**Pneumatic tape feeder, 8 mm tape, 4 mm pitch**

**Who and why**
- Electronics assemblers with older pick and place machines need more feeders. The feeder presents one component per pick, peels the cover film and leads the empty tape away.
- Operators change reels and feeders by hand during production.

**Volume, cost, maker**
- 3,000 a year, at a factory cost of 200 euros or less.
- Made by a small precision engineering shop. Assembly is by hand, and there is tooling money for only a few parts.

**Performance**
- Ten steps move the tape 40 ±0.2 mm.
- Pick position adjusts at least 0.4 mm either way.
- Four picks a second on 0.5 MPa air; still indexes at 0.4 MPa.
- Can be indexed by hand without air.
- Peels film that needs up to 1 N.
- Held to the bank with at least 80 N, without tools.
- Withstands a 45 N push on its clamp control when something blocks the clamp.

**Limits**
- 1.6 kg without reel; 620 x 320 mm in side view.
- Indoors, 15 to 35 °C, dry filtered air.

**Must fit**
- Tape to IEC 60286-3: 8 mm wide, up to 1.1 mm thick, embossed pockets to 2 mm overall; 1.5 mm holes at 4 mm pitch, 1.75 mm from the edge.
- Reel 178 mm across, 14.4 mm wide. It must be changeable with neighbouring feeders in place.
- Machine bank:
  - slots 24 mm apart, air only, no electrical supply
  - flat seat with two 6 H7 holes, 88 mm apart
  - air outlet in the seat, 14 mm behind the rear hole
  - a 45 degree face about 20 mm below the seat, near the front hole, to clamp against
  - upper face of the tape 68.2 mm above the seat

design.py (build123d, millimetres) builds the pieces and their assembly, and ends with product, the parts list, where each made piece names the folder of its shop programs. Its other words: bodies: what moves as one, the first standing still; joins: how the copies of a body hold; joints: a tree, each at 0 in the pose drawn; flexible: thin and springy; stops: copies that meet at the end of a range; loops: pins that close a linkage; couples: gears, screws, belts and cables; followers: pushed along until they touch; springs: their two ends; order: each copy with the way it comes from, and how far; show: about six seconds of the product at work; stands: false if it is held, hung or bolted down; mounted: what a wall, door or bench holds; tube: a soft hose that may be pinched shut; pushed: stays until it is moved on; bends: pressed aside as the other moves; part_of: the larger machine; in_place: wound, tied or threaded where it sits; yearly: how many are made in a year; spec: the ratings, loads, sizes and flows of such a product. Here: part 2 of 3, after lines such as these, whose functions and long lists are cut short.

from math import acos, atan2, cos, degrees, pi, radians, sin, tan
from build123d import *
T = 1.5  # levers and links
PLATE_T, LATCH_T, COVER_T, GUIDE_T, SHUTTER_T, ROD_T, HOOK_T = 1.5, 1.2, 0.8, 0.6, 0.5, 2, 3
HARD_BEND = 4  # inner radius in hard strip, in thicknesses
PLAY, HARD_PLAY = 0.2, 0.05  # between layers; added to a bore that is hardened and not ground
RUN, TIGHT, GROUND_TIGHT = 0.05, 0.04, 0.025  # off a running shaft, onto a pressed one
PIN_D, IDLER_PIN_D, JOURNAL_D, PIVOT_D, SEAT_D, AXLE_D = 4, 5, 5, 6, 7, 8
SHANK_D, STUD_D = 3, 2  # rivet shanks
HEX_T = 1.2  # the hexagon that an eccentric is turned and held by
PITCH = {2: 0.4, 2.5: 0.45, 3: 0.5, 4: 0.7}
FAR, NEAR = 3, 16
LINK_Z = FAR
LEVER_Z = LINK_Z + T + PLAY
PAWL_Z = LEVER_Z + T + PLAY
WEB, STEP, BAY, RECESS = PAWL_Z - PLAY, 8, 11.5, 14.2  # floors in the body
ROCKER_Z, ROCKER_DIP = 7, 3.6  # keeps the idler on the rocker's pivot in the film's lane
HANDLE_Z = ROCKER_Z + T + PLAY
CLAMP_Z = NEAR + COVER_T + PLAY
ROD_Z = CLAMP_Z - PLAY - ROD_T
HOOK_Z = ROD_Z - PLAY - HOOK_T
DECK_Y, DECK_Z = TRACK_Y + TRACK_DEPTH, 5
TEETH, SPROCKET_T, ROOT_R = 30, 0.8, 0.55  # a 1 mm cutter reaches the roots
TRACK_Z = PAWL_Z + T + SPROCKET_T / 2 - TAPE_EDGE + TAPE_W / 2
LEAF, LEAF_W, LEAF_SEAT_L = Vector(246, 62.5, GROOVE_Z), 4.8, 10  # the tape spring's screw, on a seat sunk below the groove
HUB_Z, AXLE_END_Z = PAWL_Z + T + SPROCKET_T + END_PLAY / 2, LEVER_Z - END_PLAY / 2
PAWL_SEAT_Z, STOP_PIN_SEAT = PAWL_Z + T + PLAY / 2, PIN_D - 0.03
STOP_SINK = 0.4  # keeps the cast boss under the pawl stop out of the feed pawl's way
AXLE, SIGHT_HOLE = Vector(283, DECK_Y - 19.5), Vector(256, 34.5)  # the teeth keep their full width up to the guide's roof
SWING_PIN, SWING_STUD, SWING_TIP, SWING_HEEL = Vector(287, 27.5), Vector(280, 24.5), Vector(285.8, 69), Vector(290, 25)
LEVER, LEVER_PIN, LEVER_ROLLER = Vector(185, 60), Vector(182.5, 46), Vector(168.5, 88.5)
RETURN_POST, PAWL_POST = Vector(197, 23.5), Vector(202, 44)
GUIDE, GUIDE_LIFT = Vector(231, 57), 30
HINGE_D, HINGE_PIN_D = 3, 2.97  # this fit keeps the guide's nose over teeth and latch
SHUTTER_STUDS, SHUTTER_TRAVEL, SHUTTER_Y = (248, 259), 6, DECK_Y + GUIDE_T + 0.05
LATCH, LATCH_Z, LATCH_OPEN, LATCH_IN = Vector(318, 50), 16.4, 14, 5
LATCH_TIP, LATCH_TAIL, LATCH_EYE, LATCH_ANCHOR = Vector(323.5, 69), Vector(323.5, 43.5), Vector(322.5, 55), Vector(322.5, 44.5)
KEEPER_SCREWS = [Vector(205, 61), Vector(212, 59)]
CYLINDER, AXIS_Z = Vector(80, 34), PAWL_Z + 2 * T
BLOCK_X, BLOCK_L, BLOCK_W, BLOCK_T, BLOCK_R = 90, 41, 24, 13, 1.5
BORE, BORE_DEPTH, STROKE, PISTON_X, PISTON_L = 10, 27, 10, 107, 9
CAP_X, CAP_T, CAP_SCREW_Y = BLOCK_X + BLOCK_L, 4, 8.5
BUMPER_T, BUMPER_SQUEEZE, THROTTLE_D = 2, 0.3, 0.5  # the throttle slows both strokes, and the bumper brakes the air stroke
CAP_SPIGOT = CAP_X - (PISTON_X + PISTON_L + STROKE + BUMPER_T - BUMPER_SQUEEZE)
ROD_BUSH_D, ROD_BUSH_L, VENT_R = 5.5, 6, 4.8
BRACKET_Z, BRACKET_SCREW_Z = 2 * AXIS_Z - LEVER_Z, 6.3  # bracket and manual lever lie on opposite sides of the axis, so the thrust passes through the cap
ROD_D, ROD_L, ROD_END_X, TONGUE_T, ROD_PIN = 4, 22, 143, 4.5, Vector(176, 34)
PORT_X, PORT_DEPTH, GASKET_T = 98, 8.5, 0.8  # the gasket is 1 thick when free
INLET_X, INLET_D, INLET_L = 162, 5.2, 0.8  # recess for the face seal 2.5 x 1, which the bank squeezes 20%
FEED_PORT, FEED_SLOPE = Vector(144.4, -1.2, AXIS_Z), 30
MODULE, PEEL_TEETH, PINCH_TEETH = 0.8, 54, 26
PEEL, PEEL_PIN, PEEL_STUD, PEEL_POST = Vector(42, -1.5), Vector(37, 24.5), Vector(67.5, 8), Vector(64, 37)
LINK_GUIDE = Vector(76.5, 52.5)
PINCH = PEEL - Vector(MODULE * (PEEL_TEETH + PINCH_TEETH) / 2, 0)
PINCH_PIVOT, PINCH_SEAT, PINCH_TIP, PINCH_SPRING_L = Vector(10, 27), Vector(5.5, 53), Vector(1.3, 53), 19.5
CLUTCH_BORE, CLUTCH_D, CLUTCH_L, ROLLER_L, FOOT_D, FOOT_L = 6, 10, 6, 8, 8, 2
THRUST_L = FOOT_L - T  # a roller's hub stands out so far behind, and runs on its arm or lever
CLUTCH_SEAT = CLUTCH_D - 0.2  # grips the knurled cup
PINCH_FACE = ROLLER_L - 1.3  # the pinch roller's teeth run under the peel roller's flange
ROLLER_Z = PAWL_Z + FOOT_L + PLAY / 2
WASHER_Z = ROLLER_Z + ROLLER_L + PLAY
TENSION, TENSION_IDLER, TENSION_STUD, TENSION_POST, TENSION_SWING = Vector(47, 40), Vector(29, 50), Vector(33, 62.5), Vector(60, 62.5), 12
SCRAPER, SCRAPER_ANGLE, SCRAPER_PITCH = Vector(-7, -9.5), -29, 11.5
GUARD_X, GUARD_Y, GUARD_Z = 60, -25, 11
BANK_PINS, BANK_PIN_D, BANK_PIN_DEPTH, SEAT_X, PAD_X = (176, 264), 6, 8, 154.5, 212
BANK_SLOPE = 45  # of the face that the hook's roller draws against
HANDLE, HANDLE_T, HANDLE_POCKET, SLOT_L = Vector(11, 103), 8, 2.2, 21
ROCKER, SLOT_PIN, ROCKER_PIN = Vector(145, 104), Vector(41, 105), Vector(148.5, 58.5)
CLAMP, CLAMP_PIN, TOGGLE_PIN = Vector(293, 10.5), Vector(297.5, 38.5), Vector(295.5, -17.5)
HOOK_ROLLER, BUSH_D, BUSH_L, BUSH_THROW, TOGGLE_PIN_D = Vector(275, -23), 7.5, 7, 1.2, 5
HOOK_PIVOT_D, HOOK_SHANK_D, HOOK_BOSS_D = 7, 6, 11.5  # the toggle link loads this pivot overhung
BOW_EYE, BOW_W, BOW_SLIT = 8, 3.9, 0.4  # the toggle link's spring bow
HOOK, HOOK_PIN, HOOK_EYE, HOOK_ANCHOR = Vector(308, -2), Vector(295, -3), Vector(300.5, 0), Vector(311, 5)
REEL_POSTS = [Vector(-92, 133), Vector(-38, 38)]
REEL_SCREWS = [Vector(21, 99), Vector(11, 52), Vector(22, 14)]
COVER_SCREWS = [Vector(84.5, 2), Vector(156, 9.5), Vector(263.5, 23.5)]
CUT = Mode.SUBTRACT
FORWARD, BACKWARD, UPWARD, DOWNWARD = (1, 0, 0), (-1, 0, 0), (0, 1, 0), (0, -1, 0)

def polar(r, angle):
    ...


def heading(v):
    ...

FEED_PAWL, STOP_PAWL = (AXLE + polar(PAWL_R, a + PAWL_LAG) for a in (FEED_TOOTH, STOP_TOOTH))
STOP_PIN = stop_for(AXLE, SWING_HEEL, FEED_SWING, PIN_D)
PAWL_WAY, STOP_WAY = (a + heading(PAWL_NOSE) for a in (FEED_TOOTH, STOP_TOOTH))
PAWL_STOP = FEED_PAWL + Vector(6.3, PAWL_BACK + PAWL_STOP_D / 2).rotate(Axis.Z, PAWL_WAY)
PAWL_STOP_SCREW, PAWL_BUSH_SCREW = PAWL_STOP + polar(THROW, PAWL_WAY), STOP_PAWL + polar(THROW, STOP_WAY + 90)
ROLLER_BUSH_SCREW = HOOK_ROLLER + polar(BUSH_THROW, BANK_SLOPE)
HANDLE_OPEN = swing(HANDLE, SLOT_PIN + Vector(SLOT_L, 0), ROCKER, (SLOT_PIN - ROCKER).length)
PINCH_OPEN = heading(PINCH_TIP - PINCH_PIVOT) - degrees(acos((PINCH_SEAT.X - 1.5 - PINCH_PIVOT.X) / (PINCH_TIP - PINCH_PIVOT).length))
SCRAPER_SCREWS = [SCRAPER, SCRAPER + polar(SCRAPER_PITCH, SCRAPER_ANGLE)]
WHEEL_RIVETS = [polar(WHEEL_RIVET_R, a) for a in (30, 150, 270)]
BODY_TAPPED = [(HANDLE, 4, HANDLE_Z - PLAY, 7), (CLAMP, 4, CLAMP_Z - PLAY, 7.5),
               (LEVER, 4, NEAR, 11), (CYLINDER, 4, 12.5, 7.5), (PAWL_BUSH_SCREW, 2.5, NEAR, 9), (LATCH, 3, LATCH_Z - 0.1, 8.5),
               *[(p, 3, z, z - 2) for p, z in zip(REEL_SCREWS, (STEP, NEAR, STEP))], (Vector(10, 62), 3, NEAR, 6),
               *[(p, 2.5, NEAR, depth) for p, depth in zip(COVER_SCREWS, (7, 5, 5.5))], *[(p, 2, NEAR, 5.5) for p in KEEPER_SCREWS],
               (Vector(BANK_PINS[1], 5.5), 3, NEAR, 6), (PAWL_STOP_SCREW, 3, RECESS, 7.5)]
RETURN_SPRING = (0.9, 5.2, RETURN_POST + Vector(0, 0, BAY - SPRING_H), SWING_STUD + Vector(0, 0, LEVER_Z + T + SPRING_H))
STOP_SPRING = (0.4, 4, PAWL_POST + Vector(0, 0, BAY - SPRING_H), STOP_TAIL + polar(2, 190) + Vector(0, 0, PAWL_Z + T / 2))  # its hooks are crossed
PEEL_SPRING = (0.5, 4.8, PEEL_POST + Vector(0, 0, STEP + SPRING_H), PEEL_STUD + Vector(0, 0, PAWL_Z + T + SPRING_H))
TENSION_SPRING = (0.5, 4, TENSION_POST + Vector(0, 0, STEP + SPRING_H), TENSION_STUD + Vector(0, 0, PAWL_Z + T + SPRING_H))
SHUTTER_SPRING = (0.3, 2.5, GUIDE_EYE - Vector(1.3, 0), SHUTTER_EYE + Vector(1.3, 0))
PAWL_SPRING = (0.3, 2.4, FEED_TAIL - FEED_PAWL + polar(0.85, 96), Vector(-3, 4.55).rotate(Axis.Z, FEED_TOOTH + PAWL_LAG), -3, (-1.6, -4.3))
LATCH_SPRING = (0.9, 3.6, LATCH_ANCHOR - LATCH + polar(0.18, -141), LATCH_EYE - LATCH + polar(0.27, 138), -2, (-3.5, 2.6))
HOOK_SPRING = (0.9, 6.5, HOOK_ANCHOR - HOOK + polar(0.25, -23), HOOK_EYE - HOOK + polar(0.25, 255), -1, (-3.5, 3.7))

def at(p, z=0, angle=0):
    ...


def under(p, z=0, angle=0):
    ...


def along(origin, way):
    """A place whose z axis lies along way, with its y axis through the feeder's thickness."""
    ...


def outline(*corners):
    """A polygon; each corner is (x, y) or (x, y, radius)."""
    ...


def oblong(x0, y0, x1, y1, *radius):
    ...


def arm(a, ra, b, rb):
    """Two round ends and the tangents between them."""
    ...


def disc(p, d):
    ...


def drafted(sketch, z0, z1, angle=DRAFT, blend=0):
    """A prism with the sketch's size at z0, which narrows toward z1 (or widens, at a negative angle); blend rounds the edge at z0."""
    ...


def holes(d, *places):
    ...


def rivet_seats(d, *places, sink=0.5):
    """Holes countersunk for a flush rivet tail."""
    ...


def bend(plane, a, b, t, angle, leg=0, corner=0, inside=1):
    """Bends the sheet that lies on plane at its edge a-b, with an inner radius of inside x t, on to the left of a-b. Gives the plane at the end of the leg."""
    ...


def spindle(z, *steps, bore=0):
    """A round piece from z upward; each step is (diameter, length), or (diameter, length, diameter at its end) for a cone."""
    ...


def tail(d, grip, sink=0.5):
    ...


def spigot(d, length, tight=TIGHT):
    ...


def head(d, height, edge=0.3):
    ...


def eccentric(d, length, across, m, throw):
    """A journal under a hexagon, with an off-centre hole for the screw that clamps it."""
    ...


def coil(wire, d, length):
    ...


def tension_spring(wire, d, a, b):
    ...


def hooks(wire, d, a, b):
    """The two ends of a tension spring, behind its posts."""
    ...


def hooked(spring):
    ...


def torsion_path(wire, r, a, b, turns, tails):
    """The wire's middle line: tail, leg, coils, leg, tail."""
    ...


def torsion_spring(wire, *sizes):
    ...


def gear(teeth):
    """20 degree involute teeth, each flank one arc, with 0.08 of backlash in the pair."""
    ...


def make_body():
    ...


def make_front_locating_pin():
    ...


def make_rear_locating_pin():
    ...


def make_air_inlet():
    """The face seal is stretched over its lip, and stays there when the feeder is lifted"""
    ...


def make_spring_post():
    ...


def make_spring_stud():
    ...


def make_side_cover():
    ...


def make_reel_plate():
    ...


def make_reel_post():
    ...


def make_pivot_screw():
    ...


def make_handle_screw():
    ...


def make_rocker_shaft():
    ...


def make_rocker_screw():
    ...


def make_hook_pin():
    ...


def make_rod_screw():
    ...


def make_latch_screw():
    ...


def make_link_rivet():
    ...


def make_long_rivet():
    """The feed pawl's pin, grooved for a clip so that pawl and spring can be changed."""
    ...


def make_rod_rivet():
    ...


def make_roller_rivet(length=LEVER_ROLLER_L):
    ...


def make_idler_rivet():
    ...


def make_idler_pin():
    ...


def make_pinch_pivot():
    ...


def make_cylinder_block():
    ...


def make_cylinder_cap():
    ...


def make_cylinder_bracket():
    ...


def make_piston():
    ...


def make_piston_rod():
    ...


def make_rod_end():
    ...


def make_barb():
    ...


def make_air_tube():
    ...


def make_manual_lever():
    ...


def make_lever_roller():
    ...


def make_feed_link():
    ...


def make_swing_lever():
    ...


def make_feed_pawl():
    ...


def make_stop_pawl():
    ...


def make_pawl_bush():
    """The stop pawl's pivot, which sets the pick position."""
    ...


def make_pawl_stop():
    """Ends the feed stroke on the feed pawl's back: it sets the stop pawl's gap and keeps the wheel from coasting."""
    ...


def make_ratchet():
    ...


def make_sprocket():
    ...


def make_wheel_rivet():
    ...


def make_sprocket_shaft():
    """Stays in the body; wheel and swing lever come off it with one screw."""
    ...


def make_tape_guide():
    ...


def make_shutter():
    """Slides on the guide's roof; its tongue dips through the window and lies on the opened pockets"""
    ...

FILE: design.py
def make_tape_spring():
    """A leaf in the groove that carries the pocket at the pick point and holds tape of any thickness up against guide and shutter"""
    steep, slope, ramp, land, half = 30, 6, 27, 6.5, LEAF_W / 2
    arcs = (2 * HARD_BEND + 1) * SHUTTER_T * (1 - cos(radians(steep)))
    riser = (DECK_Y - SHUTTER_T - LEAF.Y - arcs - ramp * sin(radians(slope))) / sin(radians(steep))
    with BuildPart() as leaf:
        extrude(outline((3, -half), (3, half), (-3, half, 2), (-3, -half, 2)), SHUTTER_T)
        holes(2.2, (0, 0))
        leg = bend(Plane.XY, (3, half), (3, -half), SHUTTER_T, steep, riser, inside=HARD_BEND)
        leg = bend(leg, (0, 0), (LEAF_W, 0), SHUTTER_T, slope - steep, ramp, inside=HARD_BEND)
        bend(leg, (0, 0), (LEAF_W, 0), SHUTTER_T, -slope, land, 0.5, inside=HARD_BEND)
    return leaf.part


def make_shutter_stud():
    return spindle(-GUIDE_T, *tail(STUD_D, GUIDE_T, 0.3), (2.8, SHUTTER_T + 0.15), *head(4.5, 0.6))


def make_guide_pin():
    grip = NEAR - DECK_Z + 4 * GUIDE_T + 0.3
    with BuildPart() as pin:
        add(spindle(-grip - 1.65, (2.4, 0.3, HINGE_PIN_D), (HINGE_PIN_D, 0.7), (2.3, 0.65), (HINGE_PIN_D, grip), *head(10, 0.8)))
        add(spindle(-0.4, (0, 0.6, 2), (2, 1)), mode=CUT)  # centre hole
    return pin.part


def make_guide_latch():
    with BuildPart() as latch:
        with BuildSketch():
            Circle(4.5)
            add(outline((2, -3), (7, 3, 3), (6.5, 12, 8), (7.3, 19), (4, 19.6), (-0.4, 11.6, 0.3), (2.5, 10.8, 3), (4.1, 9.9, 0.3),
                        (3.3, 6.6, 1), (-1, 3)))  # one slope from the knob down to the nose, and under it a self-locking wedge
            add(disc(LATCH_TIP - LATCH, 4))
            add(arm(Vector(), 2, LATCH_TAIL - LATCH, 1.5))  # swings between two stops on the body
        extrude(amount=LATCH_T)
        holes(JOURNAL_D, (0, 0))
        holes(1.5, LATCH_EYE - LATCH)
    return latch.part


def make_tape_keeper():
    with BuildPart() as keeper:
        extrude(outline((191, 73, 4), (191, 61, 4), (203, 56, 3), (206, 51, 2), (217, 51, 2), (217, DECK_Y), (206, DECK_Y), (206, 65, 1), (200, 65, 1), (200, 73, 4)), SHUTTER_T)
        holes(2.4, *KEEPER_SCREWS)
        holes(3.5, (195.5, 66))
        bend(Plane.XY, (206, DECK_Y), (217, DECK_Y), SHUTTER_T, -94, 8, 2)  # a lip over the track keeps the tape in it
    return keeper.part


# ---- Film peeling

def make_peel_link():
    x, y, _ = PEEL_PIN - ROD_PIN
    with BuildPart() as link:
        with BuildSketch():
            add(outline((4.5, -4.5, 4), (4.5, 4.5, 4), (-11, 4.5, 3), (-16, 22.5, 5), (-120, 22.5, 7), (-120, y + 5, 3), (x - 4.5, y + 5, 3), (x - 4.5, y - 4.3, 3),
                        (-113, y - 4.3, 7), (-113, 14.5, 3), (-22, 14.5, 3), (-17, -4.5, 6)))
            add(oblong(x - PIN_D / 2, y - 2.5, x + STROKE + PIN_D, y + 2.8, 1), mode=CUT)  # lets the arm stall on taut film
            with Locations(LINK_GUIDE - ROD_PIN - Vector(STROKE / 2, 0)):
                SlotCenterToCenter(STROKE + 3, PIN_D + PLAY, mode=CUT)  # its ends stay free at any pick position
        extrude(amount=T)
        holes(JOURNAL_D, (0, 0))
    return link.part


def make_peel_arm():
    with BuildPart() as lever:
        with BuildSketch():
            Circle(8)
            add(arm(Vector(), 6, PEEL_PIN - PEEL, 4))
            add(arm(Vector(), 6, PEEL_STUD - PEEL, 3))
        extrude(amount=T)
        holes(FOOT_D, (0, 0))
        rivet_seats(SHANK_D, at(PEEL_PIN - PEEL, T))
        rivet_seats(STUD_D, under(PEEL_STUD - PEEL))
    return lever.part


def make_peel_pin():
    return spindle(-T, *tail(SHANK_D, T), *head(PIN_D - RUN, PAWL_Z - LINK_Z + 0.3))


def make_link_guide():
    return spindle(-2.7, *spigot(3, 2.7), (PIN_D - RUN, DECK_Z - LINK_Z + 0.1), *head(6.5, 0.8))


def make_peel_shaft():
    with BuildPart() as shaft:
        add(spindle(FAR - WEB, *spigot(SEAT_D, WEB - FAR + 0.1), (PIN_D - 0.03, WASHER_Z - WEB - 0.1)))
        with Locations((0, 0, WASHER_Z - WEB)):
            CounterBoreHole((2.5 - PITCH[2.5]) / 2, 1.25, 5, 6.5)
    return shaft.part


def make_clutch_sleeve():
    return spindle(0, (FOOT_D + TIGHT, FOOT_L), *head(CLUTCH_BORE, ROLLER_L + PLAY), bore=PIN_D)  # the foot is knurled


def make_pinch_stud():
    with BuildPart() as stud:
        add(spindle(0, (FOOT_D + TIGHT, FOOT_L), *head(CLUTCH_BORE, WASHER_Z - PAWL_Z - FOOT_L)))  # the foot is knurled
        with Locations((0, 0, WASHER_Z - PAWL_Z)):
            CounterBoreHole((2.5 - PITCH[2.5]) / 2, 1.25, 5, 6.5)
    return stud.part


def make_peel_roller():
    with BuildPart() as roller:
        extrude(gear(PEEL_TEETH), ROLLER_L - 1)
        add(spindle(ROLLER_L - 1, *head(46, 1)))
        extrude(disc(Vector(), 15), -THRUST_L)
        add(drafted(disc(Vector(), 37.5) - disc(Vector(), 14.5), ROLLER_L - 2.3, -1, -1, 0.6), mode=CUT)  # cored from behind
        holes(CLUTCH_SEAT, (0, 0))
    return roller.part


def make_pinch_roller():
    with BuildPart() as roller:
        extrude(gear(PINCH_TEETH), PINCH_FACE)
        add(spindle(-THRUST_L, (14, THRUST_L + ROLLER_L)))
        add(drafted(disc(Vector(), 16) - disc(Vector(), 13.4), ROLLER_L - 3, -1, -1, 0.5), mode=CUT)  # cored from behind
        holes(CLUTCH_SEAT, (0, 0))
    return roller.part


def make_clutch():
    return spindle(0, (CLUTCH_D - 0.6, 0.3, CLUTCH_D), *head(CLUTCH_D, CLUTCH_L - 0.3), bore=CLUTCH_BORE + 0.03)


def make_cap_washer():
    return spindle(0, (12.5, COVER_T), bore=2.7)


def make_pinch_lever():
    x, y, _ = PINCH_SEAT - PINCH_PIVOT - Vector(PINCH_SPRING_L, 0)
    with BuildPart() as lever:
        with BuildSketch():
            add(outline((-30, 32.5, 2), (-32, 18, 10), (-32, -5, 4), (-22, -12, 3), (-22, -41, 3), (-3, -50, 3), (7.5, -34, 6), (6.5, 6, 6), (x, 5, 3), (x, 32.5, 2)))
            add(arm(Vector(x - 2, y), 1.5, PINCH_TIP - PINCH_PIVOT, 1.5))  # guides the spring and stops the lever
        extrude(amount=T)
        holes(PIVOT_D, (0, 0))
        holes(FOOT_D, PINCH - PINCH_PIVOT)
        holes(2.7, *[p - PINCH_PIVOT for p in SCRAPER_SCREWS])
    return lever.part


def make_film_scraper():
    with BuildPart() as scraper:
        extrude(outline((-3.5, -3.5, 3), (21, -3.5), (21, 3.5), (-3.5, 3.5, 3)), COVER_T)
        holes(2.9, (0, 0), (SCRAPER_PITCH, 0))
        blade = bend(Plane.XY, (21, 3.5), (21, -3.5), COVER_T, 90)
        extrude(blade * outline((0, 0), (7, 0), (7, 5.7, 1), (-7, 5.7, 0.5), (-7, 0.8, 0.5), (0, 0.8)), COVER_T)
    return scraper.part


def make_film_guard():
    with BuildPart() as guard:
        extrude(outline((-32, -4.5), (8, -4.5, 2), (8, 4.5, 2), (-32, 4.5)), T)
        holes(2.9, (0, 0))
        bend(Plane.XY, (-32, -4.5), (-32, 4.5), T, -90, 4, 1)
    return guard.part


def make_tension_arm():
    with BuildPart() as lever:
        with BuildSketch():
            add(arm(Vector(), 4.5, TENSION_IDLER - TENSION, 4.5))
            add(arm(TENSION_IDLER - TENSION, 3.5, TENSION_STUD - TENSION, 3))
        extrude(amount=T)
        holes(IDLER_PIN_D, (0, 0))
        rivet_seats(SHANK_D, under(TENSION_IDLER - TENSION))
        rivet_seats(STUD_D, under(TENSION_STUD - TENSION))
    return lever.part


def make_film_idler():
    return spindle(0, (10, ROLLER_L - 1.2, 10.2), *head(16, 1.2), bore=IDLER_PIN_D + 0.15)


# ---- Clamp

def make_handle():
    shape = outline((-10, -10, 10), (17, -9, 10), (30, -12, 15), (57, -6, 4), (58, 9.5, 4), (7.5, 13.5, 8), (9, 38, 40), (0.5, 60, 8), (4, 67.5, 4), (23, 64, 14),
                    (38, 67, 25), (50, 65, 14), (64, 66, 12), (75, 56.5, 10), (85, 55, 5), (93, 49, 5), (101, 54, 5), (98, 62, 5), (84, 70, 40), (60, 83, 70),
                    (-26, 79, 30), (-47, 72, 4), (-45, 62.5, 4), (-21, 62, 20), (-6, 46, 20), (-7, 20, 40), (-10, 7, 20))
    with BuildSketch() as pocket:
        add(shape)
        offset(amount=-2.6)
    with BuildPart() as handle:
        add(drafted(shape, HANDLE_T / 2, HANDLE_T, 1))
        fillet(handle.edges().group_by(Axis.Z)[-1], 1.2)
        add(drafted(pocket.sketch, HANDLE_T - HANDLE_POCKET, HANDLE_T + 1, -2, 0.6), mode=CUT)
        for knob in (Vector(94, 56), Vector(-41, 67.5)):
            add(drafted(disc(knob, 3), HANDLE_T - 0.4, HANDLE_T / 2, -2))
        add(drafted(arm(Vector(14.5, -0.5), 4, Vector(14.5, 1.5), 4), HANDLE_T - HANDLE_POCKET - 0.4, HANDLE_T, -2), mode=CUT)  # oval dimple beside the hub
        mirror(about=Plane.XY.offset(HANDLE_T / 2))
        add(drafted(disc(Vector(), 11), 0, HANDLE_T / 2, -2))  # hub
        holes(PIVOT_D + 0.15, (0, 0))
        extrude(arm(SLOT_PIN - HANDLE - Vector(0.5, 0), 3.1, SLOT_PIN - HANDLE + Vector(SLOT_L - 0.1, 0), 3.1), HANDLE_T, mode=CUT)
    return handle.part


def make_rocker():
    inside, shoulder, floor = 1.5, -22.5, 5.8
    middle = (inside + 0.5) * T
    ramp = (ROCKER_DIP - 2 * middle * (1 - cos(pi / 4))) / sin(pi / 4)
    with BuildPart() as rocker:
        extrude(outline((-111, -11.5, 5), (-77, -11.5, 10), (-54, -3.5, 15), (-18, -3.5, 15), (-7, -9, 6), (-5.5, shoulder), (8, shoulder), (9.5, 10, 9), (-40, 16, 60),
                        (-77, 10, 30), (-111, 7, 5)), T)
        leg = bend(Plane.XY, (8, shoulder), (-5.5, shoulder), T, -45, ramp, inside=inside)  # dips behind the tape on a ramp
        leg = bend(leg, (0, 0), (13.5, 0), T, 45, floor, inside=inside)
        leg = bend(leg, (0, 0), (13.5, 0), T, 90, ROD_Z - PLAY - T - ROCKER_Z + ROCKER_DIP - 2 * middle, inside=inside)
        leg = bend(leg, (0, 0), (13.5, 0), T, -90, inside=inside)
        extrude(leg * outline((0, 0), (13.5, 0), (10, 9.6, 4), (0, 9.6, 4)), T)
        holes(IDLER_PIN_D + HARD_PLAY, (0, 0))
        rivet_seats(PIN_D, under(SLOT_PIN - ROCKER))
        holes(PIN_D + HARD_PLAY, ROCKER_PIN - ROCKER)
    return rocker.part


def make_slot_pin():
    return spindle(-T, *tail(PIN_D, T), *head(6, 7, 0.5))


def make_clamp_rod():
    x, y, _ = CLAMP_PIN - ROCKER_PIN
    with BuildPart() as rod:
        extrude(outline((-4.5, 4.5, 3), (24, 4.5, 4), (39, -13, 5), (64, -13, 1), (65, -9.7, 1), (77, -9.7, 1), (78, y + 4.2, 1), (x + 4.3, y + 4.2, 4), (x + 4.3, y - 4.2, 4),
                        (78, y - 4.2, 1), (78, -27.5, 1), (42, -27.5, 5), (20, -4.5, 4), (-4.5, -4.5, 3)), ROD_T)
        rivet_seats(SHANK_D, Pos(0, 0, ROD_T), under(Vector(x, y)))
    return rod.part


def make_clamp_plate():
    with BuildPart() as plate:
        extrude(outline((0.5, 35.5, 2), (-2.5, 13, 2), (-13.5, 8, 8), (-13, -5, 12), (-2, -33.5, 4), (5.5, -33.5, 4), (22, -1.5, 40), (33, 17, 5), (28, 24, 10), (15, 35.5, 8)), T)
        holes(PIVOT_D, (0, 0))
        holes(TOGGLE_PIN_D, TOGGLE_PIN - CLAMP)
        holes(3.5, (1.5, -18.5))
        holes(PIN_D, CLAMP_PIN - CLAMP)
    return plate.part


def make_toggle_link():
    """A C-shaped spring that gives the clamp its force; its slit shuts before it can take a set. It rests 3 degrees past centre"""
    end = Vector((HOOK_PIN - TOGGLE_PIN).length, 0)
    eye = Vector(end.X / 2, BOW_EYE / 2)
    with BuildPart() as link:
        with BuildSketch():
            add([arm(Vector(), 4, end, 4), *[arm(pin, 4, eye, BOW_EYE / 2 + BOW_W) for pin in (Vector(), end)]])
            add([disc(eye, BOW_EYE), oblong(eye.X - BOW_SLIT / 2, -5, eye.X + BOW_SLIT / 2, eye.Y)], mode=CUT)
        extrude(amount=ROD_T)
        rivet_seats(PIN_D, under(Vector()), at(end, ROD_T))
    return link.part


def make_hook():
    with BuildPart() as hook:
        extrude(outline((5.5, 5.5, 5), (-8, 5, 10), (-24.5, 2.5, 5), (-26, -17, 3), (-38, -16, 4.5), (-38, -25, 4.5), (-23, -31, 7), (-13, -19, 10), (-10, -6, 4), (5.5, -5.5, 5)), HOOK_T)
        rivet_seats(HOOK_SHANK_D, (0, 0, HOOK_T))
        holes(TOGGLE_PIN_D, HOOK_PIN - HOOK)
        holes(1.5, HOOK_EYE - HOOK)
        holes(3, ROLLER_BUSH_SCREW - HOOK)
    return hook.part


def make_hook_roller():
    return spindle(0, (9.4, 0.3, 10), *head(10, 5.3), bore=BUSH_D)


def make_roller_bush():
    """Takes up the linkage's play and sets how far the toggle link is sprung"""
    return eccentric(BUSH_D - RUN, BUSH_L - HEX_T, 9, 3, BUSH_THROW)


def make_toggle_rivet():
    return spindle(-ROD_T, *tail(PIN_D, ROD_T), (TOGGLE_PIN_D - RUN, T + 0.3), *head(7, 0.8))


def make_hook_rivet():
    return spindle(-ROD_T, *tail(PIN_D, ROD_T), (TOGGLE_PIN_D - RUN, HOOK_T + 0.3), *head(7, 0.8))


# ---- Standard parts

def pan_screw(m, length):
    with BuildPart() as screw:
        add(spindle(-length, (m, length), (2 * m, 0.8 * m)))
        fillet(screw.edges().sort_by(Axis.Z)[-1], 0.45 * m)
        with Locations((0, 0, 0.8 * m)):
            for angle in (0, 90):
                Box(m, 0.22 * m, m, rotation=(0, 0, angle), mode=CUT)
    return screw.part


def socket(blank, z, across):
    with BuildPart() as screw:
        add(blank)
        with BuildSketch(Plane.XY.offset(z)):
            RegularPolygon(across / 2, 6, major_radius=False)
        extrude(amount=-0.6 * across, mode=CUT)
    return screw.part


def button_screw(m, length):
    return socket(spindle(-length, (m, length), (1.9 * m, 0.1 * m), (1.9 * m, 0.25 * m, 1.5 * m), (1.5 * m, 0.2 * m, 0.9 * m)), 0.55 * m, m - 1)


def sunk_screw(length):
    return socket(spindle(-length, (2.5, length - 1.55), (2.5, 1.55, 5.6)), 0, 1.5)


def hex_nut(m, across):
    with BuildPart() as nut:
        with BuildSketch():
            RegularPolygon(across / 2, 6, major_radius=False)
            Circle(m / 2, mode=CUT)
        extrude(amount=0.8 * m)
    return nut.part


def e_clip(groove, d):
    with BuildPart() as clip:
        add(spindle(0, (d, 0.6), bore=groove))
        extrude(oblong(0, -0.425 * groove, d, 0.425 * groove), 1, mode=CUT)
    return clip.part


PAWL_SPRING_Z, LATCH_SPRING_Z, HOOK_SPRING_Z = PAWL_Z + T + 0.2, BAY + 1.1, STEP + 1.1

if __name__ == "__main__":
    pivot_screw, link_rivet, rod_rivet = make_pivot_screw(), make_link_rivet(), make_rod_rivet()
    post, stud, idler, barb, clutch, washer = make_spring_post(), make_spring_stud(), make_film_idler(), make_barb(), make_clutch(), make_cap_washer()
    ports = along((PORT_X, CYLINDER.Y - BLOCK_W / 2, AXIS_Z), DOWNWARD), along(FEED_PORT, -polar(1, FEED_SLOPE))
    assembly = Compound(children=[
        Location() * make_body(),  # Body-1
        along((BANK_PINS[0], 0, AXIS_Z), DOWNWARD) * make_rear_locating_pin(),  # Rear locating pin-1
        along((BANK_PINS[1], 0, AXIS_Z), DOWNWARD) * make_front_locating_pin(),  # Front locating pin-1
        Pos(BANK_PINS[1], 5.5, AXIS_Z + BANK_PIN_D / 2 + 3) * socket(spindle(-3, (2.3, 0.35, 3), (3, 2.65)), 0, 1.5),  # Set screw-1
        *[place * post for place in (under(RETURN_POST, BAY), under(PAWL_POST, BAY), at(PEEL_POST, STEP), at(TENSION_POST, STEP))],  # Spring post
        at(STOP_PIN, LEVER_Z) * spindle(0, (PIN_D - 0.4, 0.2, PIN_D), *head(PIN_D, 9.8)),  # Stop pin-1
        under(PAWL_STOP, PAWL_SEAT_Z + STOP_SINK, PAWL_WAY) * make_pawl_stop(),  # Pawl stop-1
        under(PAWL_STOP_SCREW, PAWL_Z - PLAY / 2 - HEX_T) * button_screw(3, 8),  # Stop screw-1
        Pos(0, 0, NEAR) * make_side_cover(),  # Side cover-1
        *[at(p, NEAR + COVER_T) * pan_screw(2.5, 5) for p in COVER_SCREWS],  # Cover screw
        Pos(0, 0, FAR - PLATE_T) * make_reel_plate(),  # Reel plate-1
        *[at(p, FAR) * make_reel_post() for p in REEL_POSTS],  # Reel post
        *[under(p, FAR - PLATE_T) * button_screw(3, 6) for p in REEL_SCREWS],  # Plate screw

        along((BLOCK_X, CYLINDER.Y, AXIS_Z), FORWARD) * make_cylinder_block(),  # Cylinder block-1
        along((CAP_X, CYLINDER.Y, AXIS_Z), FORWARD) * make_cylinder_cap(),  # Cylinder cap-1
        along((CAP_X - CAP_SPIGOT, CYLINDER.Y, AXIS_Z), FORWARD) * spindle(0, *head(ROD_BUSH_D + TIGHT, ROD_BUSH_L), bore=ROD_D + TIGHT),  # Rod bush-1
        *[along((CAP_X + CAP_T, CYLINDER.Y + s * CAP_SCREW_Y, AXIS_Z), FORWARD) * sunk_screw(8) for s in (-1, 1)],  # Cap screw
        under(CYLINDER, BRACKET_Z) * make_cylinder_bracket(),  # Cylinder bracket-1
        *[along((BLOCK_X - T, CYLINDER.Y + s * CAP_SCREW_Y, BRACKET_SCREW_Z), BACKWARD) * pan_screw(2.5, 5) for s in (-1, 1)],  # Bracket screw
        along((PISTON_X, CYLINDER.Y, AXIS_Z), FORWARD) * make_piston(),  # Piston-1
        along((PISTON_X + 4, CYLINDER.Y, AXIS_Z), FORWARD) * Torus(4.35, 0.75),  # Piston seal-1
        along((PISTON_X + PISTON_L, CYLINDER.Y, AXIS_Z), FORWARD) * make_piston_rod(),  # Piston rod-1
        along((PISTON_X + PISTON_L + BUMPER_T / 2, CYLINDER.Y, AXIS_Z), FORWARD) * Torus(2.9, BUMPER_T / 2),  # Bumper-1
        *[place * hex_nut(3, 5.5) for place in (along((ROD_END_X, CYLINDER.Y, AXIS_Z), BACKWARD), at(ROD_PIN, PAWL_Z + TONGUE_T))],  # Lock nut
        at(ROD_PIN, PAWL_Z) * make_rod_end(),  # Rod end-1
        *[place * barb for place in ports],  # Barb fitting
        *[place * spindle(0, (5, 1), bore=3) for place in ports],  # Gasket
        Location() * make_air_tube(),  # Air tube-1
        along((INLET_X, INLET_L, AXIS_Z), DOWNWARD) * make_air_inlet(),  # Air inlet-1
        along((INLET_X, INLET_L - 0.5, AXIS_Z), DOWNWARD) * Torus(1.75, 0.5),  # Face seal-1

        at(LEVER, LEVER_Z) * make_manual_lever(),  # Manual lever-1
        at(LEVER_ROLLER, PAWL_Z) * make_lever_roller(),  # Lever roller-1
        at(LEVER_ROLLER, LEVER_Z + T) * make_roller_rivet(),  # Roller rivet-1
        at(LEVER_PIN, LINK_Z) * make_feed_link(),  # Feed link-1
        at(AXLE, LEVER_Z) * make_swing_lever(),  # Swing lever-1
        at(FEED_PAWL, PAWL_Z) * make_feed_pawl(),  # Feed pawl-1
        at(FEED_PAWL, PAWL_SPRING_Z) * torsion_spring(*PAWL_SPRING),  # Feed pawl spring-1
        at(STOP_PAWL, PAWL_Z) * make_stop_pawl(),  # Stop pawl-1
        under(STOP_PAWL, PAWL_SEAT_Z, STOP_WAY + 90) * make_pawl_bush(),  # Pawl bush-1
        under(PAWL_BUSH_SCREW, PAWL_Z - PLAY / 2 - HEX_T) * button_screw(2.5, 8),  # Pawl screw-1
        hooked(STOP_SPRING) * tension_spring(*STOP_SPRING),  # Stop pawl spring-1
        hooked(RETURN_SPRING) * tension_spring(*RETURN_SPRING),  # Return spring-1
        at(AXLE, PAWL_Z) * make_ratchet(),  # Ratchet-1
        at(AXLE, PAWL_Z + T) * make_sprocket(),  # Sprocket-1
        *[at(AXLE + p, PAWL_Z + T + SPROCKET_T) * make_wheel_rivet() for p in WHEEL_RIVETS],  # Wheel rivet
        under(AXLE, HUB_Z) * make_sprocket_shaft(),  # Sprocket shaft-1
        at(AXLE, LEVER_Z + T) * spindle(0, (14, PLAY), bore=AXLE_D + RUN),  # Wheel shim-1
        under(AXLE, AXLE_END_Z - COVER_T) * button_screw(2.5, 8),  # Shaft screw-1
        *[place * pivot_screw for place in (under(LEVER, PAWL_Z - 0.1), at(CYLINDER, BRACKET_Z - T - 0.1), at(CLAMP, CLAMP_Z - PLAY))],  # Pivot screw
        *[place * link_rivet for place in (under(LEVER_PIN, LEVER_Z), under(SWING_PIN, LEVER_Z))],  # Link rivet
        *[place * rod_rivet for place in (under(ROCKER_PIN, ROD_Z), at(CLAMP_PIN, ROD_Z + ROD_T))],  # Rod rivet
        under(ROD_PIN, PAWL_Z) * make_rod_screw(),  # Rod screw-1
        at(FEED_PAWL, LEVER_Z + T) * make_long_rivet(),  # Long rivet-1
        at(FEED_PAWL, LEVER_Z + 3 * T + 0.52) * e_clip(3.2, 7),  # Pawl clip-1
        *[place * stud for place in (at(SWING_STUD, LEVER_Z + T), at(PEEL_STUD, PAWL_Z + T), at(TENSION_STUD, PAWL_Z + T))],  # Spring stud

        at(GUIDE) * make_tape_guide(),  # Tape guide-1
        at(GUIDE, NEAR + 2 * GUIDE_T) * make_guide_pin(),  # Guide pin-1
        at(GUIDE, DECK_Z - 2 * GUIDE_T - 0.92, 90) * e_clip(2.3, 6),  # Guide clip-1
        Location((AXLE.X, SHUTTER_Y + SHUTTER_T, 0), (90, 0, 0)) * make_shutter(),  # Shutter-1
        hooked(SHUTTER_SPRING) * tension_spring(*SHUTTER_SPRING),  # Shutter spring-1
        Location(LEAF, (-90, 0, 0)) * make_tape_spring(),  # Tape spring-1
        along(LEAF + Vector(0, SHUTTER_T), UPWARD) * pan_screw(2, 4),  # Leaf screw-1
        *[along((x, DECK_Y + GUIDE_T, TRACK_Z), UPWARD) * make_shutter_stud() for x in SHUTTER_STUDS],  # Shutter stud
        at(LATCH, LATCH_Z) * make_guide_latch(),  # Guide latch-1
        at(LATCH, LATCH_SPRING_Z) * torsion_spring(*LATCH_SPRING),  # Latch spring-1
        at(LATCH, LATCH_Z - 0.1) * make_latch_screw(),  # Latch screw-1
        Pos(0, 0, NEAR) * make_tape_keeper(),  # Tape keeper-1
        *[at(p, NEAR + SHUTTER_T) * pan_screw(2, 4) for p in KEEPER_SCREWS],  # Keeper screw

        at(ROD_PIN, LINK_Z) * make_peel_link(),  # Peel link-1
        at(PEEL, PAWL_Z) * make_peel_arm(),  # Peel arm-1
        under(PEEL_PIN, PAWL_Z) * make_peel_pin(),  # Peel pin-1
        under(LINK_GUIDE, DECK_Z) * make_link_guide(),  # Link guide-1
        hooked(PEEL_SPRING) * tension_spring(*PEEL_SPRING),  # Peel spring-1
        at(PEEL, WEB) * make_peel_shaft(),  # Peel shaft-1
        at(PEEL, PAWL_Z) * make_clutch_sleeve(),  # Clutch sleeve-1
        at(PEEL, ROLLER_Z) * make_peel_roller(),  # Peel roller-1
        at(PINCH, ROLLER_Z, 180 / PINCH_TEETH) * make_pinch_roller(),  # Pinch roller-1
        *[at(p, ROLLER_Z + (ROLLER_L - CLUTCH_L) / 2) * clutch for p in (PEEL, PINCH)],  # One-way clutch
        *[place * washer for place in (at(PEEL, WASHER_Z), at(PINCH, WASHER_Z), under(AXLE, AXLE_END_Z))],  # Cap washer
        *[at(p, WASHER_Z + COVER_T) * button_screw(2.5, 5) for p in (PEEL, PINCH)],  # Roller screw
        at(PINCH_PIVOT, PAWL_Z) * make_pinch_lever(),  # Pinch lever-1
        at(PINCH_PIVOT, WEB) * make_pinch_pivot(),  # Pinch pivot-1
        at(PINCH, PAWL_Z) * make_pinch_stud(),  # Pinch stud-1
        along((PINCH_SEAT.X, PINCH_SEAT.Y, PAWL_Z + T / 2), BACKWARD) * coil(0.8, 6, PINCH_SPRING_L),  # Pinch spring-1
        at(SCRAPER, PAWL_Z + T, SCRAPER_ANGLE) * make_film_scraper(),  # Film scraper-1
        *[at(p, PAWL_Z + T + COVER_T) * pan_screw(2.5, 5) for p in SCRAPER_SCREWS],  # Scraper screw
        *[under(p, PAWL_Z) * hex_nut(2.5, 5) for p in SCRAPER_SCREWS],  # Scraper nut
        along((GUARD_X, GUARD_Y, GUARD_Z), DOWNWARD) * make_film_guard(),  # Film guard-1
        along((GUARD_X, GUARD_Y - T, GUARD_Z), DOWNWARD) * pan_screw(2.5, 5),  # Guard screw-1
        at(TENSION, PAWL_Z) * make_tension_arm(),  # Tension arm-1
        at(TENSION, WEB) * make_idler_pin(),  # Idler pin-1
        at(TENSION_IDLER, PAWL_Z + T) * make_idler_rivet(),  # Idler rivet-1
        *[place * idler for place in (at(TENSION, PAWL_Z + T + PLAY), at(TENSION_IDLER, PAWL_Z + T + PLAY), at(ROCKER, HANDLE_Z))],  # Film idler
        hooked(TENSION_SPRING) * tension_spring(*TENSION_SPRING),  # Tension spring-1

        at(HANDLE, HANDLE_Z) * make_handle(),  # Handle-1
        at(HANDLE, HANDLE_Z - PLAY) * make_handle_screw(),  # Handle screw-1
        at(ROCKER, ROCKER_Z) * make_rocker(),  # Rocker-1
        at(ROCKER, ROCKER_Z) * make_rocker_shaft(),  # Rocker shaft-1
        at(ROCKER, HANDLE_Z + ROLLER_L + PLAY - 1, -35) * make_rocker_screw(),  # Rocker screw-1
        at(SLOT_PIN, ROCKER_Z + T) * make_slot_pin(),  # Slot pin-1
        at(ROCKER_PIN, ROD_Z) * make_clamp_rod(),  # Clamp rod-1
        at(CLAMP, CLAMP_Z) * make_clamp_plate(),  # Clamp plate-1
        at(TOGGLE_PIN, ROD_Z, heading(HOOK_PIN - TOGGLE_PIN)) * make_toggle_link(),  # Toggle link-1
        at(HOOK, HOOK_Z) * make_hook(),  # Hook-1
        under(HOOK, HOOK_Z) * make_hook_pin(),  # Hook pin-1
        at(HOOK, HOOK_SPRING_Z) * torsion_spring(*HOOK_SPRING),  # Clamp spring-1
        under(HOOK_ROLLER, HOOK_Z - PLAY / 2) * make_hook_roller(),  # Hook roller-1
        under(HOOK_ROLLER, HOOK_Z, BANK_SLOPE) * make_roller_bush(),  # Roller bush-1
        under(ROLLER_BUSH_SCREW, HOOK_Z - BUSH_L) * button_screw(3, 10),  # Bush screw-1
        at(TOGGLE_PIN, ROD_Z + ROD_T) * make_toggle_rivet(),  # Toggle rivet-1
        under(HOOK_PIN, ROD_Z) * make_hook_rivet(),  # Hook rivet-1
    ])


def made(material, finish, *names, **more):
    return {name: {"folder": name.lower().replace(" ", "_"), "material": material, "finish": finish, **more} for name in names}


def threaded(m, start, end, male=True):
    return {"male": male, "d": m, "pitch": PITCH[m], "from": start, "to": end}


def copies(name, count):
    return [f"{name}-{k + 1}" for k in range(count)]


def point(p, z):
    return [p.X, p.Y, z]


def hinge(name, on, p, z, **more):
    return {"name": name, "type": "hinge", "on": on, "moves": name, "at": point(p, z + T / 2), "axis": [0, 0, 1], **more}


def pinned(first, second, p, z, **more):
    return {"between": [first, second], "at": point(p, z + T / 2), "axis": [0, 0, 1], **more}


def pulls(copy, body, spring, on="frame"):
    a, b = hooks(*spring)
    return {"copy": copy, "from": [on, a], "to": [body, b]}


def twists(copy, lower, upper, p, z, spring):
    path = torsion_path(*spring)
    tips = sorted((path @ 0, path @ 1), key=lambda tip: (tip - spring[2]).length)
    return {"copy": copy, "from": [lower, Vector(point(p, z)) + tips[0]], "to": [upper, Vector(point(p, z)) + tips[1]]}


def put(way, *names):
    return {"put": list(names), "from": way, "travel": 30}


def group(name, first, *steps):
    return {"group": name, "steps": [{"put": [first]}, *steps]}


NEAR_SIDE, FAR_SIDE = (0, 0, 1), (0, 0, -1)

product = {
    "name": "Pneumatic tape feeder 8 x 4 mm",
    "yearly": 3000,
    "part_of": "pick and place machine",
    "stands": False,
    "mounted": ["Body-1"],
    "pieces": {
        **made("aluminium A380", "aluminium", "Body", threads=[threaded(m, point(p, z), point(p, z - depth), False) for p, m, z, depth in BODY_TAPPED]),
        **made("aluminium 6061-T6", "aluminium", "Cylinder block", "Cylinder cap"),
        **made("stainless steel 304", "stainless steel", "Reel plate", "Side cover", "Cylinder bracket", "Tape guide", "Guide latch",
               "Tape keeper", "Peel link", "Peel arm", "Cap washer", "Pinch lever", "Film scraper", "Film guard", "Tension arm", "Clamp rod"),
        **made("stainless steel 420", "stainless steel", "Manual lever", "Feed link"),
        **made("stainless spring steel 301", "stainless steel", "Shutter"),
        **made("stainless spring steel 301", "stainless steel", "Tape spring", flexible=True),
        **made("case-hardening steel 16MnCr5", "nickel", "Rocker"),
        **made("cold-heading steel C10C", "blackened steel", "Link rivet", "Long rivet", set=True),
        **made("case-hardening steel 16MnCr5", "nickel", "Pivot screw", threads=[threaded(4, [0, 0, -1.2], [0, 0, -5.5])]),

        **made("case-hardening steel 16MnCr5", "nickel", "Rod screw", threads=[threaded(3, [0, 0, -1.2], [0, 0, -TONGUE_T - 3])]),
        **made("stainless steel 304", "stainless steel", "Reel post", "Roller rivet", "Wheel rivet", "Spring stud", "Slot pin", set=True),
        **made("cold-heading steel C10C", "nickel", "Rod rivet", "Toggle rivet", "Hook rivet", "Hook pin", set=True),
        **made("mild steel S235", "nickel", "Shutter stud", "Peel pin", set=True),
        **made("mild steel S235", "blackened steel", "Idler rivet", set=True),
        **made("free-cutting steel 11SMnPb30", "blackened steel", "Idler pin"),
        **made("stainless steel 303", "stainless steel", "Spring post", "Piston rod", "Peel shaft"),
        **made("stainless steel 303", "stainless steel", "Rod end", threads=[threaded(3, [0, 0, 0], [0, 0, TONGUE_T], False)]),
        **made("stainless steel 303", "stainless steel", "Rocker shaft", threads=[threaded(3, [0, 0, 8.9], [0, 0, 2.9], False)]),
        **made("free-cutting steel 11SMnPb30", "nickel", "Guide pin", "Pinch pivot", "Link guide", "Roller bush"),
        **made("free-cutting steel 11SMnPb30", "nickel", "Handle screw", threads=[threaded(4, [0, 0, -1.2], [0, 0, -5.4])]),
        **made("free-cutting steel 11SMnPb30", "nickel", "Rocker screw", "Latch screw", threads=[threaded(3, [0, 0, -1.2], [0, 0, -5])]),
        **made("steel C45", "blackened steel", "Front locating pin", "Rear locating pin", "Swing lever", "Hook roller"),
        **made("steel C45", "dark grey steel", "Clamp plate", "Hook"),
        **made("spring steel", "dark grey steel", "Toggle link"),
        **made("tool steel O1", "steel", "Feed pawl", "Stop pawl", "Pawl stop", "Pawl bush", "Ratchet", "Sprocket"),
        **made("case-hardening steel 16MnCr5", "steel", "Sprocket shaft", "Pinch stud"),
        **made("bearing steel 100Cr6", "steel", "Clutch sleeve"),
        **made("brass C360", "brass", "Piston", "Air inlet"),
        **made("spring steel", "steel", "Return spring", "Stop pawl spring", "Feed pawl spring", "Latch spring", "Peel spring", "Pinch spring", "Tension spring", "Clamp spring",
               "Shutter spring"),
        **made("PA6-GF30", "black plastic", "Handle"),
        **made("acetal (POM)", "black plastic", "Peel roller", "Pinch roller"),
        **made("acetal (POM)", "white plastic", "Film idler", "Lever roller"),
        "Set screw": {"bought": "ISO4026 M3x3", "finish": "blackened steel"},
        "Stop pin": {"bought": "hardened dowel pin 4 m6 x 10, steel, ISO 8734", "material": "hardened steel", "finish": "steel", "grams": 1},
        "Wheel shim": {"bought": "shim ring 8 x 14 x 0.2, steel, DIN 988", "material": "steel", "finish": "steel", "grams": 0.16},
        "Rod bush": {"bought": "wrapped composite bush 4 x 5.5 x 6", "material": "mild steel strip with sintered bronze and PTFE lining", "finish": "steel", "grams": 0.5},
        "Cover screw": {"bought": "ISO7045 M2.5x5"}, "Bracket screw": {"bought": "ISO7045 M2.5x5"}, "Guard screw": {"bought": "ISO7045 M2.5x5"},
        "Scraper screw": {"bought": "ISO7045 M2.5x5"}, "Keeper screw": {"bought": "ISO7045 M2x4"}, "Plate screw": {"bought": "ISO7380 M3x6"},
        "Roller screw": {"bought": "ISO7380 M2.5x5", "finish": "blackened steel"}, "Cap screw": {"bought": "ISO10642 M2.5x8"},
        "Pawl screw": {"bought": "ISO7380 M2.5x8"}, "Shaft screw": {"bought": "ISO7380 M2.5x8"}, "Leaf screw": {"bought": "ISO7045 M2x4"},
        "Stop screw": {"bought": "ISO7380 M3x8"}, "Bush screw": {"bought": "ISO7380 M3x10"}, "Scraper nut": {"bought": "ISO4032 M2.5"},
        "Lock nut": {"bought": "ISO4032 M3"}, "Guide clip": {"bought": "DIN6799 2.3", "flexible": True}, "Pawl clip": {"bought": "DIN6799 3.2", "flexible": True},
        "Piston seal": {"bought": "ORING 7.2x1.5", "material": "rubber NBR"}, "Face seal": {"bought": "ORING 2.5x1", "material": "rubber NBR"},
        "Bumper": {"bought": "ORING 3.8x2", "material": "rubber PU"},
        "Barb fitting": {"bought": "miniature barb fitting M3 x 4 for tube 4 x 2.5", "material": "brass", "finish": "brass", "grams": 0.8,
                         "threads": [{"male": True, "d": 3, "pitch": 0.5, "from": [0, 0, 0], "to": [0, 0, -3]}]},
        "Gasket": {"bought": "sealing washer M3, 3 x 5 x 1", "material": "rubber NBR", "finish": "black rubber", "grams": 0.02},
        "Air tube": {"bought": "polyurethane air tube 4 x 2.5, 10 bar", "material": "TPU", "finish": "clear", "grams": 0.7, "tube": 4, "flexible": True},
        "One-way clutch": {"bought": "drawn cup roller clutch with plain bearings HFL0606, 6 x 10 x 6, knurled cup", "material": "bearing steel", "finish": "steel", "grams": 2},
    },
    "bodies": {
        "frame": ["Body-1"],
        "cylinder": ["Cylinder block-1", "Cylinder cap-1", "Rod bush-1", "Cylinder bracket-1", "Barb fitting-1", "Gasket-1", *copies("Cap screw", 2), *copies("Bracket screw", 2)],
        "piston": ["Piston-1", "Piston seal-1", "Piston rod-1", "Bumper-1", "Lock nut-1", "Rod end-1", "Rod screw-1", "Lock nut-2"],
        "manual lever": ["Manual lever-1", "Roller rivet-1", "Link rivet-1"],
        "lever roller": ["Lever roller-1"],
        "feed link": ["Feed link-1"],
        "swing lever": ["Swing lever-1", "Link rivet-2", "Long rivet-1", "Pawl clip-1", "Spring stud-1"],
        "feed pawl": ["Feed pawl-1"],
        "stop pawl": ["Stop pawl-1"],
        "sprocket": ["Ratchet-1", "Sprocket-1", *copies("Wheel rivet", 3)],
        "guide": ["Tape guide-1", *copies("Shutter stud", 2)],
        "shutter": ["Shutter-1"],
        "latch": ["Guide latch-1"],
        "peel link": ["Peel link-1"],
        "peel arm": ["Peel arm-1", "Peel pin-1", "Clutch sleeve-1", "Spring stud-2"],
        "peel roller": ["Peel roller-1", "One-way clutch-1"],
        "pinch lever": ["Pinch lever-1", "Pinch stud-1", "Cap washer-2", "Roller screw-2", "Film scraper-1", *copies("Scraper screw", 2), *copies("Scraper nut", 2)],
        "pinch roller": ["Pinch roller-1", "One-way clutch-2"],
        "tension arm": ["Tension arm-1", "Idler rivet-1", "Spring stud-3"],
        "fixed idler": ["Film idler-1"], "tension idler": ["Film idler-2"], "top idler": ["Film idler-3"],
        "handle": ["Handle-1"],
        "rocker": ["Rocker-1", "Slot pin-1"],
        "clamp rod": ["Clamp rod-1", *copies("Rod rivet", 2)],
        "clamp plate": ["Clamp plate-1"],
        "toggle": ["Toggle link-1", "Toggle rivet-1", "Hook rivet-1"],
        "hook": ["Hook-1", "Hook pin-1", "Roller bush-1", "Bush screw-1"],
        "hook roller": ["Hook roller-1"],
    },
    "joins": [  # all screws, and the piston on its rod, are set with thread-locker; the tube grips both barbs
        *[[c, "Body-1", "press"] for c in ("Front locating pin-1", "Rear locating pin-1", "Air inlet-1", "Sprocket shaft-1", "Peel shaft-1", "Pinch pivot-1", "Idler pin-1", "Link guide-1",
                                           *copies("Spring post", 4), "Stop pin-1", "Rocker shaft-1")],
        *[[a, b, "press"] for a, b in (("Clutch sleeve-1", "Peel arm-1"), ("Pinch stud-1", "Pinch lever-1"), ("One-way clutch-1", "Peel roller-1"),
                                       ("One-way clutch-2", "Pinch roller-1"), ("Air tube-1", "Barb fitting-2"), ("Bumper-1", "Piston rod-1"),
                                       ("Rod bush-1", "Cylinder cap-1"), ("Face seal-1", "Air inlet-1"))],
        *[[rivet, piece, "stake"] for piece, *rivets in (
            ("Reel plate-1", *copies("Reel post", 2)), ("Ratchet-1", *copies("Wheel rivet", 3)), ("Tape guide-1", *copies("Shutter stud", 2)), ("Hook-1", "Hook pin-1"),
            ("Manual lever-1", "Roller rivet-1", "Link rivet-1"), ("Swing lever-1", "Link rivet-2", "Long rivet-1", "Spring stud-1"), ("Peel arm-1", "Peel pin-1", "Spring stud-2"),
            ("Tension arm-1", "Idler rivet-1", "Spring stud-3"), ("Rocker-1", "Slot pin-1"), ("Clamp rod-1", *copies("Rod rivet", 2)),
            ("Toggle link-1", "Toggle rivet-1", "Hook rivet-1")) for rivet in rivets],
    ],
    "joints": [
        hinge("cylinder", "frame", CYLINDER, BRACKET_Z - T),
        {"name": "piston", "type": "slide", "on": "cylinder", "moves": "piston", "at": [CAP_X, CYLINDER.Y, AXIS_Z], "axis": FORWARD, "range": [0, STROKE]},
        hinge("manual lever", "frame", LEVER, LEVER_Z),
        hinge("lever roller", "manual lever", LEVER_ROLLER, AXIS_Z),
        hinge("feed link", "manual lever", LEVER_PIN, LINK_Z),
        hinge("swing lever", "frame", AXLE, LEVER_Z),
        hinge("feed pawl", "swing lever", FEED_PAWL, PAWL_Z, range=[-2, 12]),
        hinge("stop pawl", "frame", STOP_PAWL, PAWL_Z, range=[-2, 12]),
        hinge("sprocket", "frame", AXLE, PAWL_Z, after={"piston": STROKE / 4}),  # locked at rest; driven by the feed pawl, and forward only
        hinge("latch", "frame", LATCH, LATCH_Z, range=[-LATCH_OPEN, LATCH_IN], after={"handle": HANDLE_OPEN, "guide": GUIDE_LIFT}),
        hinge("guide", "frame", GUIDE, AXIS_Z, range=[0, GUIDE_LIFT], after={"handle": HANDLE_OPEN, "latch": -LATCH_OPEN}, holds_by=["Guide latch-1", "Tape guide-1"]),
        {"name": "shutter", "type": "slide", "on": "guide", "moves": "shutter", "at": [SHUTTER_STUDS[1], SWING_TIP.Y, TRACK_Z], "axis": BACKWARD, "range": [0, SHUTTER_TRAVEL]},
        hinge("peel link", "manual lever", ROD_PIN, LINK_Z),
        hinge("peel arm", "frame", PEEL, PAWL_Z, range=[-23, 1]),
        hinge("peel roller", "frame", PEEL, ROLLER_Z),  # runs on the peel arm's sleeve, which drives it one way through the clutch
        hinge("pinch lever", "frame", PINCH_PIVOT, PAWL_Z, range=[-PINCH_OPEN, 0]),
        hinge("pinch roller", "pinch lever", PINCH, ROLLER_Z),
        hinge("tension arm", "frame", TENSION, PAWL_Z, range=[0, TENSION_SWING]),
        hinge("fixed idler", "frame", TENSION, ROLLER_Z), hinge("tension idler", "tension arm", TENSION_IDLER, ROLLER_Z), hinge("top idler", "frame", ROCKER, HANDLE_Z),
        hinge("handle", "frame", HANDLE, HANDLE_Z, range=[0, HANDLE_OPEN]),
        hinge("rocker", "frame", ROCKER, ROCKER_Z),
        hinge("clamp rod", "rocker", ROCKER_PIN, ROD_Z),
        hinge("clamp plate", "frame", CLAMP, CLAMP_Z),
        hinge("toggle", "clamp plate", TOGGLE_PIN, CLAMP_Z),
        hinge("hook", "frame", HOOK, HOOK_Z),
        hinge("hook roller", "hook", HOOK_ROLLER, STEP),
    ],
    "loops": [
        pinned("piston", "manual lever", ROD_PIN, LEVER_Z), pinned("feed link", "swing lever", SWING_PIN, LINK_Z),
        pinned("peel link", "frame", LINK_GUIDE, LINK_Z, type="slot", along=FORWARD),
        pinned("handle", "rocker", SLOT_PIN, RECESS, type="slot", along=FORWARD), pinned("clamp rod", "clamp plate", CLAMP_PIN, ROD_Z), pinned("toggle", "hook", HOOK_PIN, HOOK_Z),
    ],
    "couples": [{"follows": "pinch roller", "drive": "peel roller", "ratio": -PEEL_TEETH / PINCH_TEETH, "between": ["Pinch roller-1", "Peel roller-1"]}],
    "followers": [
        {"joint": "feed pawl", "between": ["Feed pawl-1", "Ratchet-1"], "toward": -1},
        {"joint": "stop pawl", "between": ["Stop pawl-1", "Ratchet-1"], "toward": -1},
        {"joint": "peel arm", "between": ["Peel pin-1", "Peel link-1"], "toward": 1},
        {"joint": "shutter", "between": ["Shutter-1", "Swing lever-1"], "pushed": True},
    ],
    "stops": [{"joint": joint, "at": end, "between": pair} for joint, end, *pair in (
        ("piston", 0, "Feed pawl-1", "Pawl stop-1"), ("piston", STROKE, "Swing lever-1", "Stop pin-1"),
        ("handle", 0, "Handle-1", "Body-1"), ("handle", HANDLE_OPEN, "Handle-1", "Slot pin-1"),
        ("guide", 0, "Tape guide-1", "Body-1"), ("guide", GUIDE_LIFT, "Tape guide-1", "Body-1"),
        ("shutter", 0, "Shutter-1", "Shutter stud-1"), ("latch", LATCH_IN, "Guide latch-1", "Body-1"), ("latch", -LATCH_OPEN, "Guide latch-1", "Body-1"),
        ("pinch lever", 0, "Pinch roller-1", "Peel roller-1"), ("pinch lever", -PINCH_OPEN, "Pinch lever-1", "Body-1"),
        ("tension arm", 0, "Tension arm-1", "Body-1"), ("tension arm", TENSION_SWING, "Tension arm-1", "Body-1"))],
    "bends": [["Tape spring-1", "Tape guide-1"]],
    "springs": [
        pulls("Return spring-1", "swing lever", RETURN_SPRING), pulls("Stop pawl spring-1", "stop pawl", STOP_SPRING),
        pulls("Peel spring-1", "peel arm", PEEL_SPRING), pulls("Tension spring-1", "tension arm", TENSION_SPRING),
        pulls("Shutter spring-1", "shutter", SHUTTER_SPRING, on="guide"),
        {"copy": "Pinch spring-1", "from": ["frame", point(PINCH_SEAT, PAWL_Z + T / 2)], "to": ["pinch lever", point(PINCH_SEAT - Vector(PINCH_SPRING_L, 0), PAWL_Z + T / 2)]},
        twists("Feed pawl spring-1", "feed pawl", "swing lever", FEED_PAWL, PAWL_SPRING_Z, PAWL_SPRING),
        twists("Latch spring-1", "frame", "latch", LATCH, LATCH_SPRING_Z, LATCH_SPRING),
        twists("Clamp spring-1", "frame", "hook", HOOK, HOOK_SPRING_Z, HOOK_SPRING),
    ],
    "order": [  # springs are hooked on once their posts are in
        {"put": ["Body-1"]},
        put(DOWNWARD, "Front locating pin-1", "Rear locating pin-1", "Air inlet-1"), put(DOWNWARD, "Face seal-1"),
        put(FAR_SIDE, "Spring post-1", "Spring post-2", "Stop pin-1", "Peel shaft-1", "Rocker shaft-1", "Sprocket shaft-1"),
        put(NEAR_SIDE, "Spring post-3", "Spring post-4", "Set screw-1"),
        group("wheel", "Ratchet-1", put(NEAR_SIDE, "Sprocket-1"), put(NEAR_SIDE, *copies("Wheel rivet", 3))),
        group("piston", "Piston rod-1", put(BACKWARD, "Bumper-1"), put(BACKWARD, "Piston-1"), put(BACKWARD, "Piston seal-1")),
        group("cap", "Cylinder cap-1", put(BACKWARD, "Rod bush-1")),
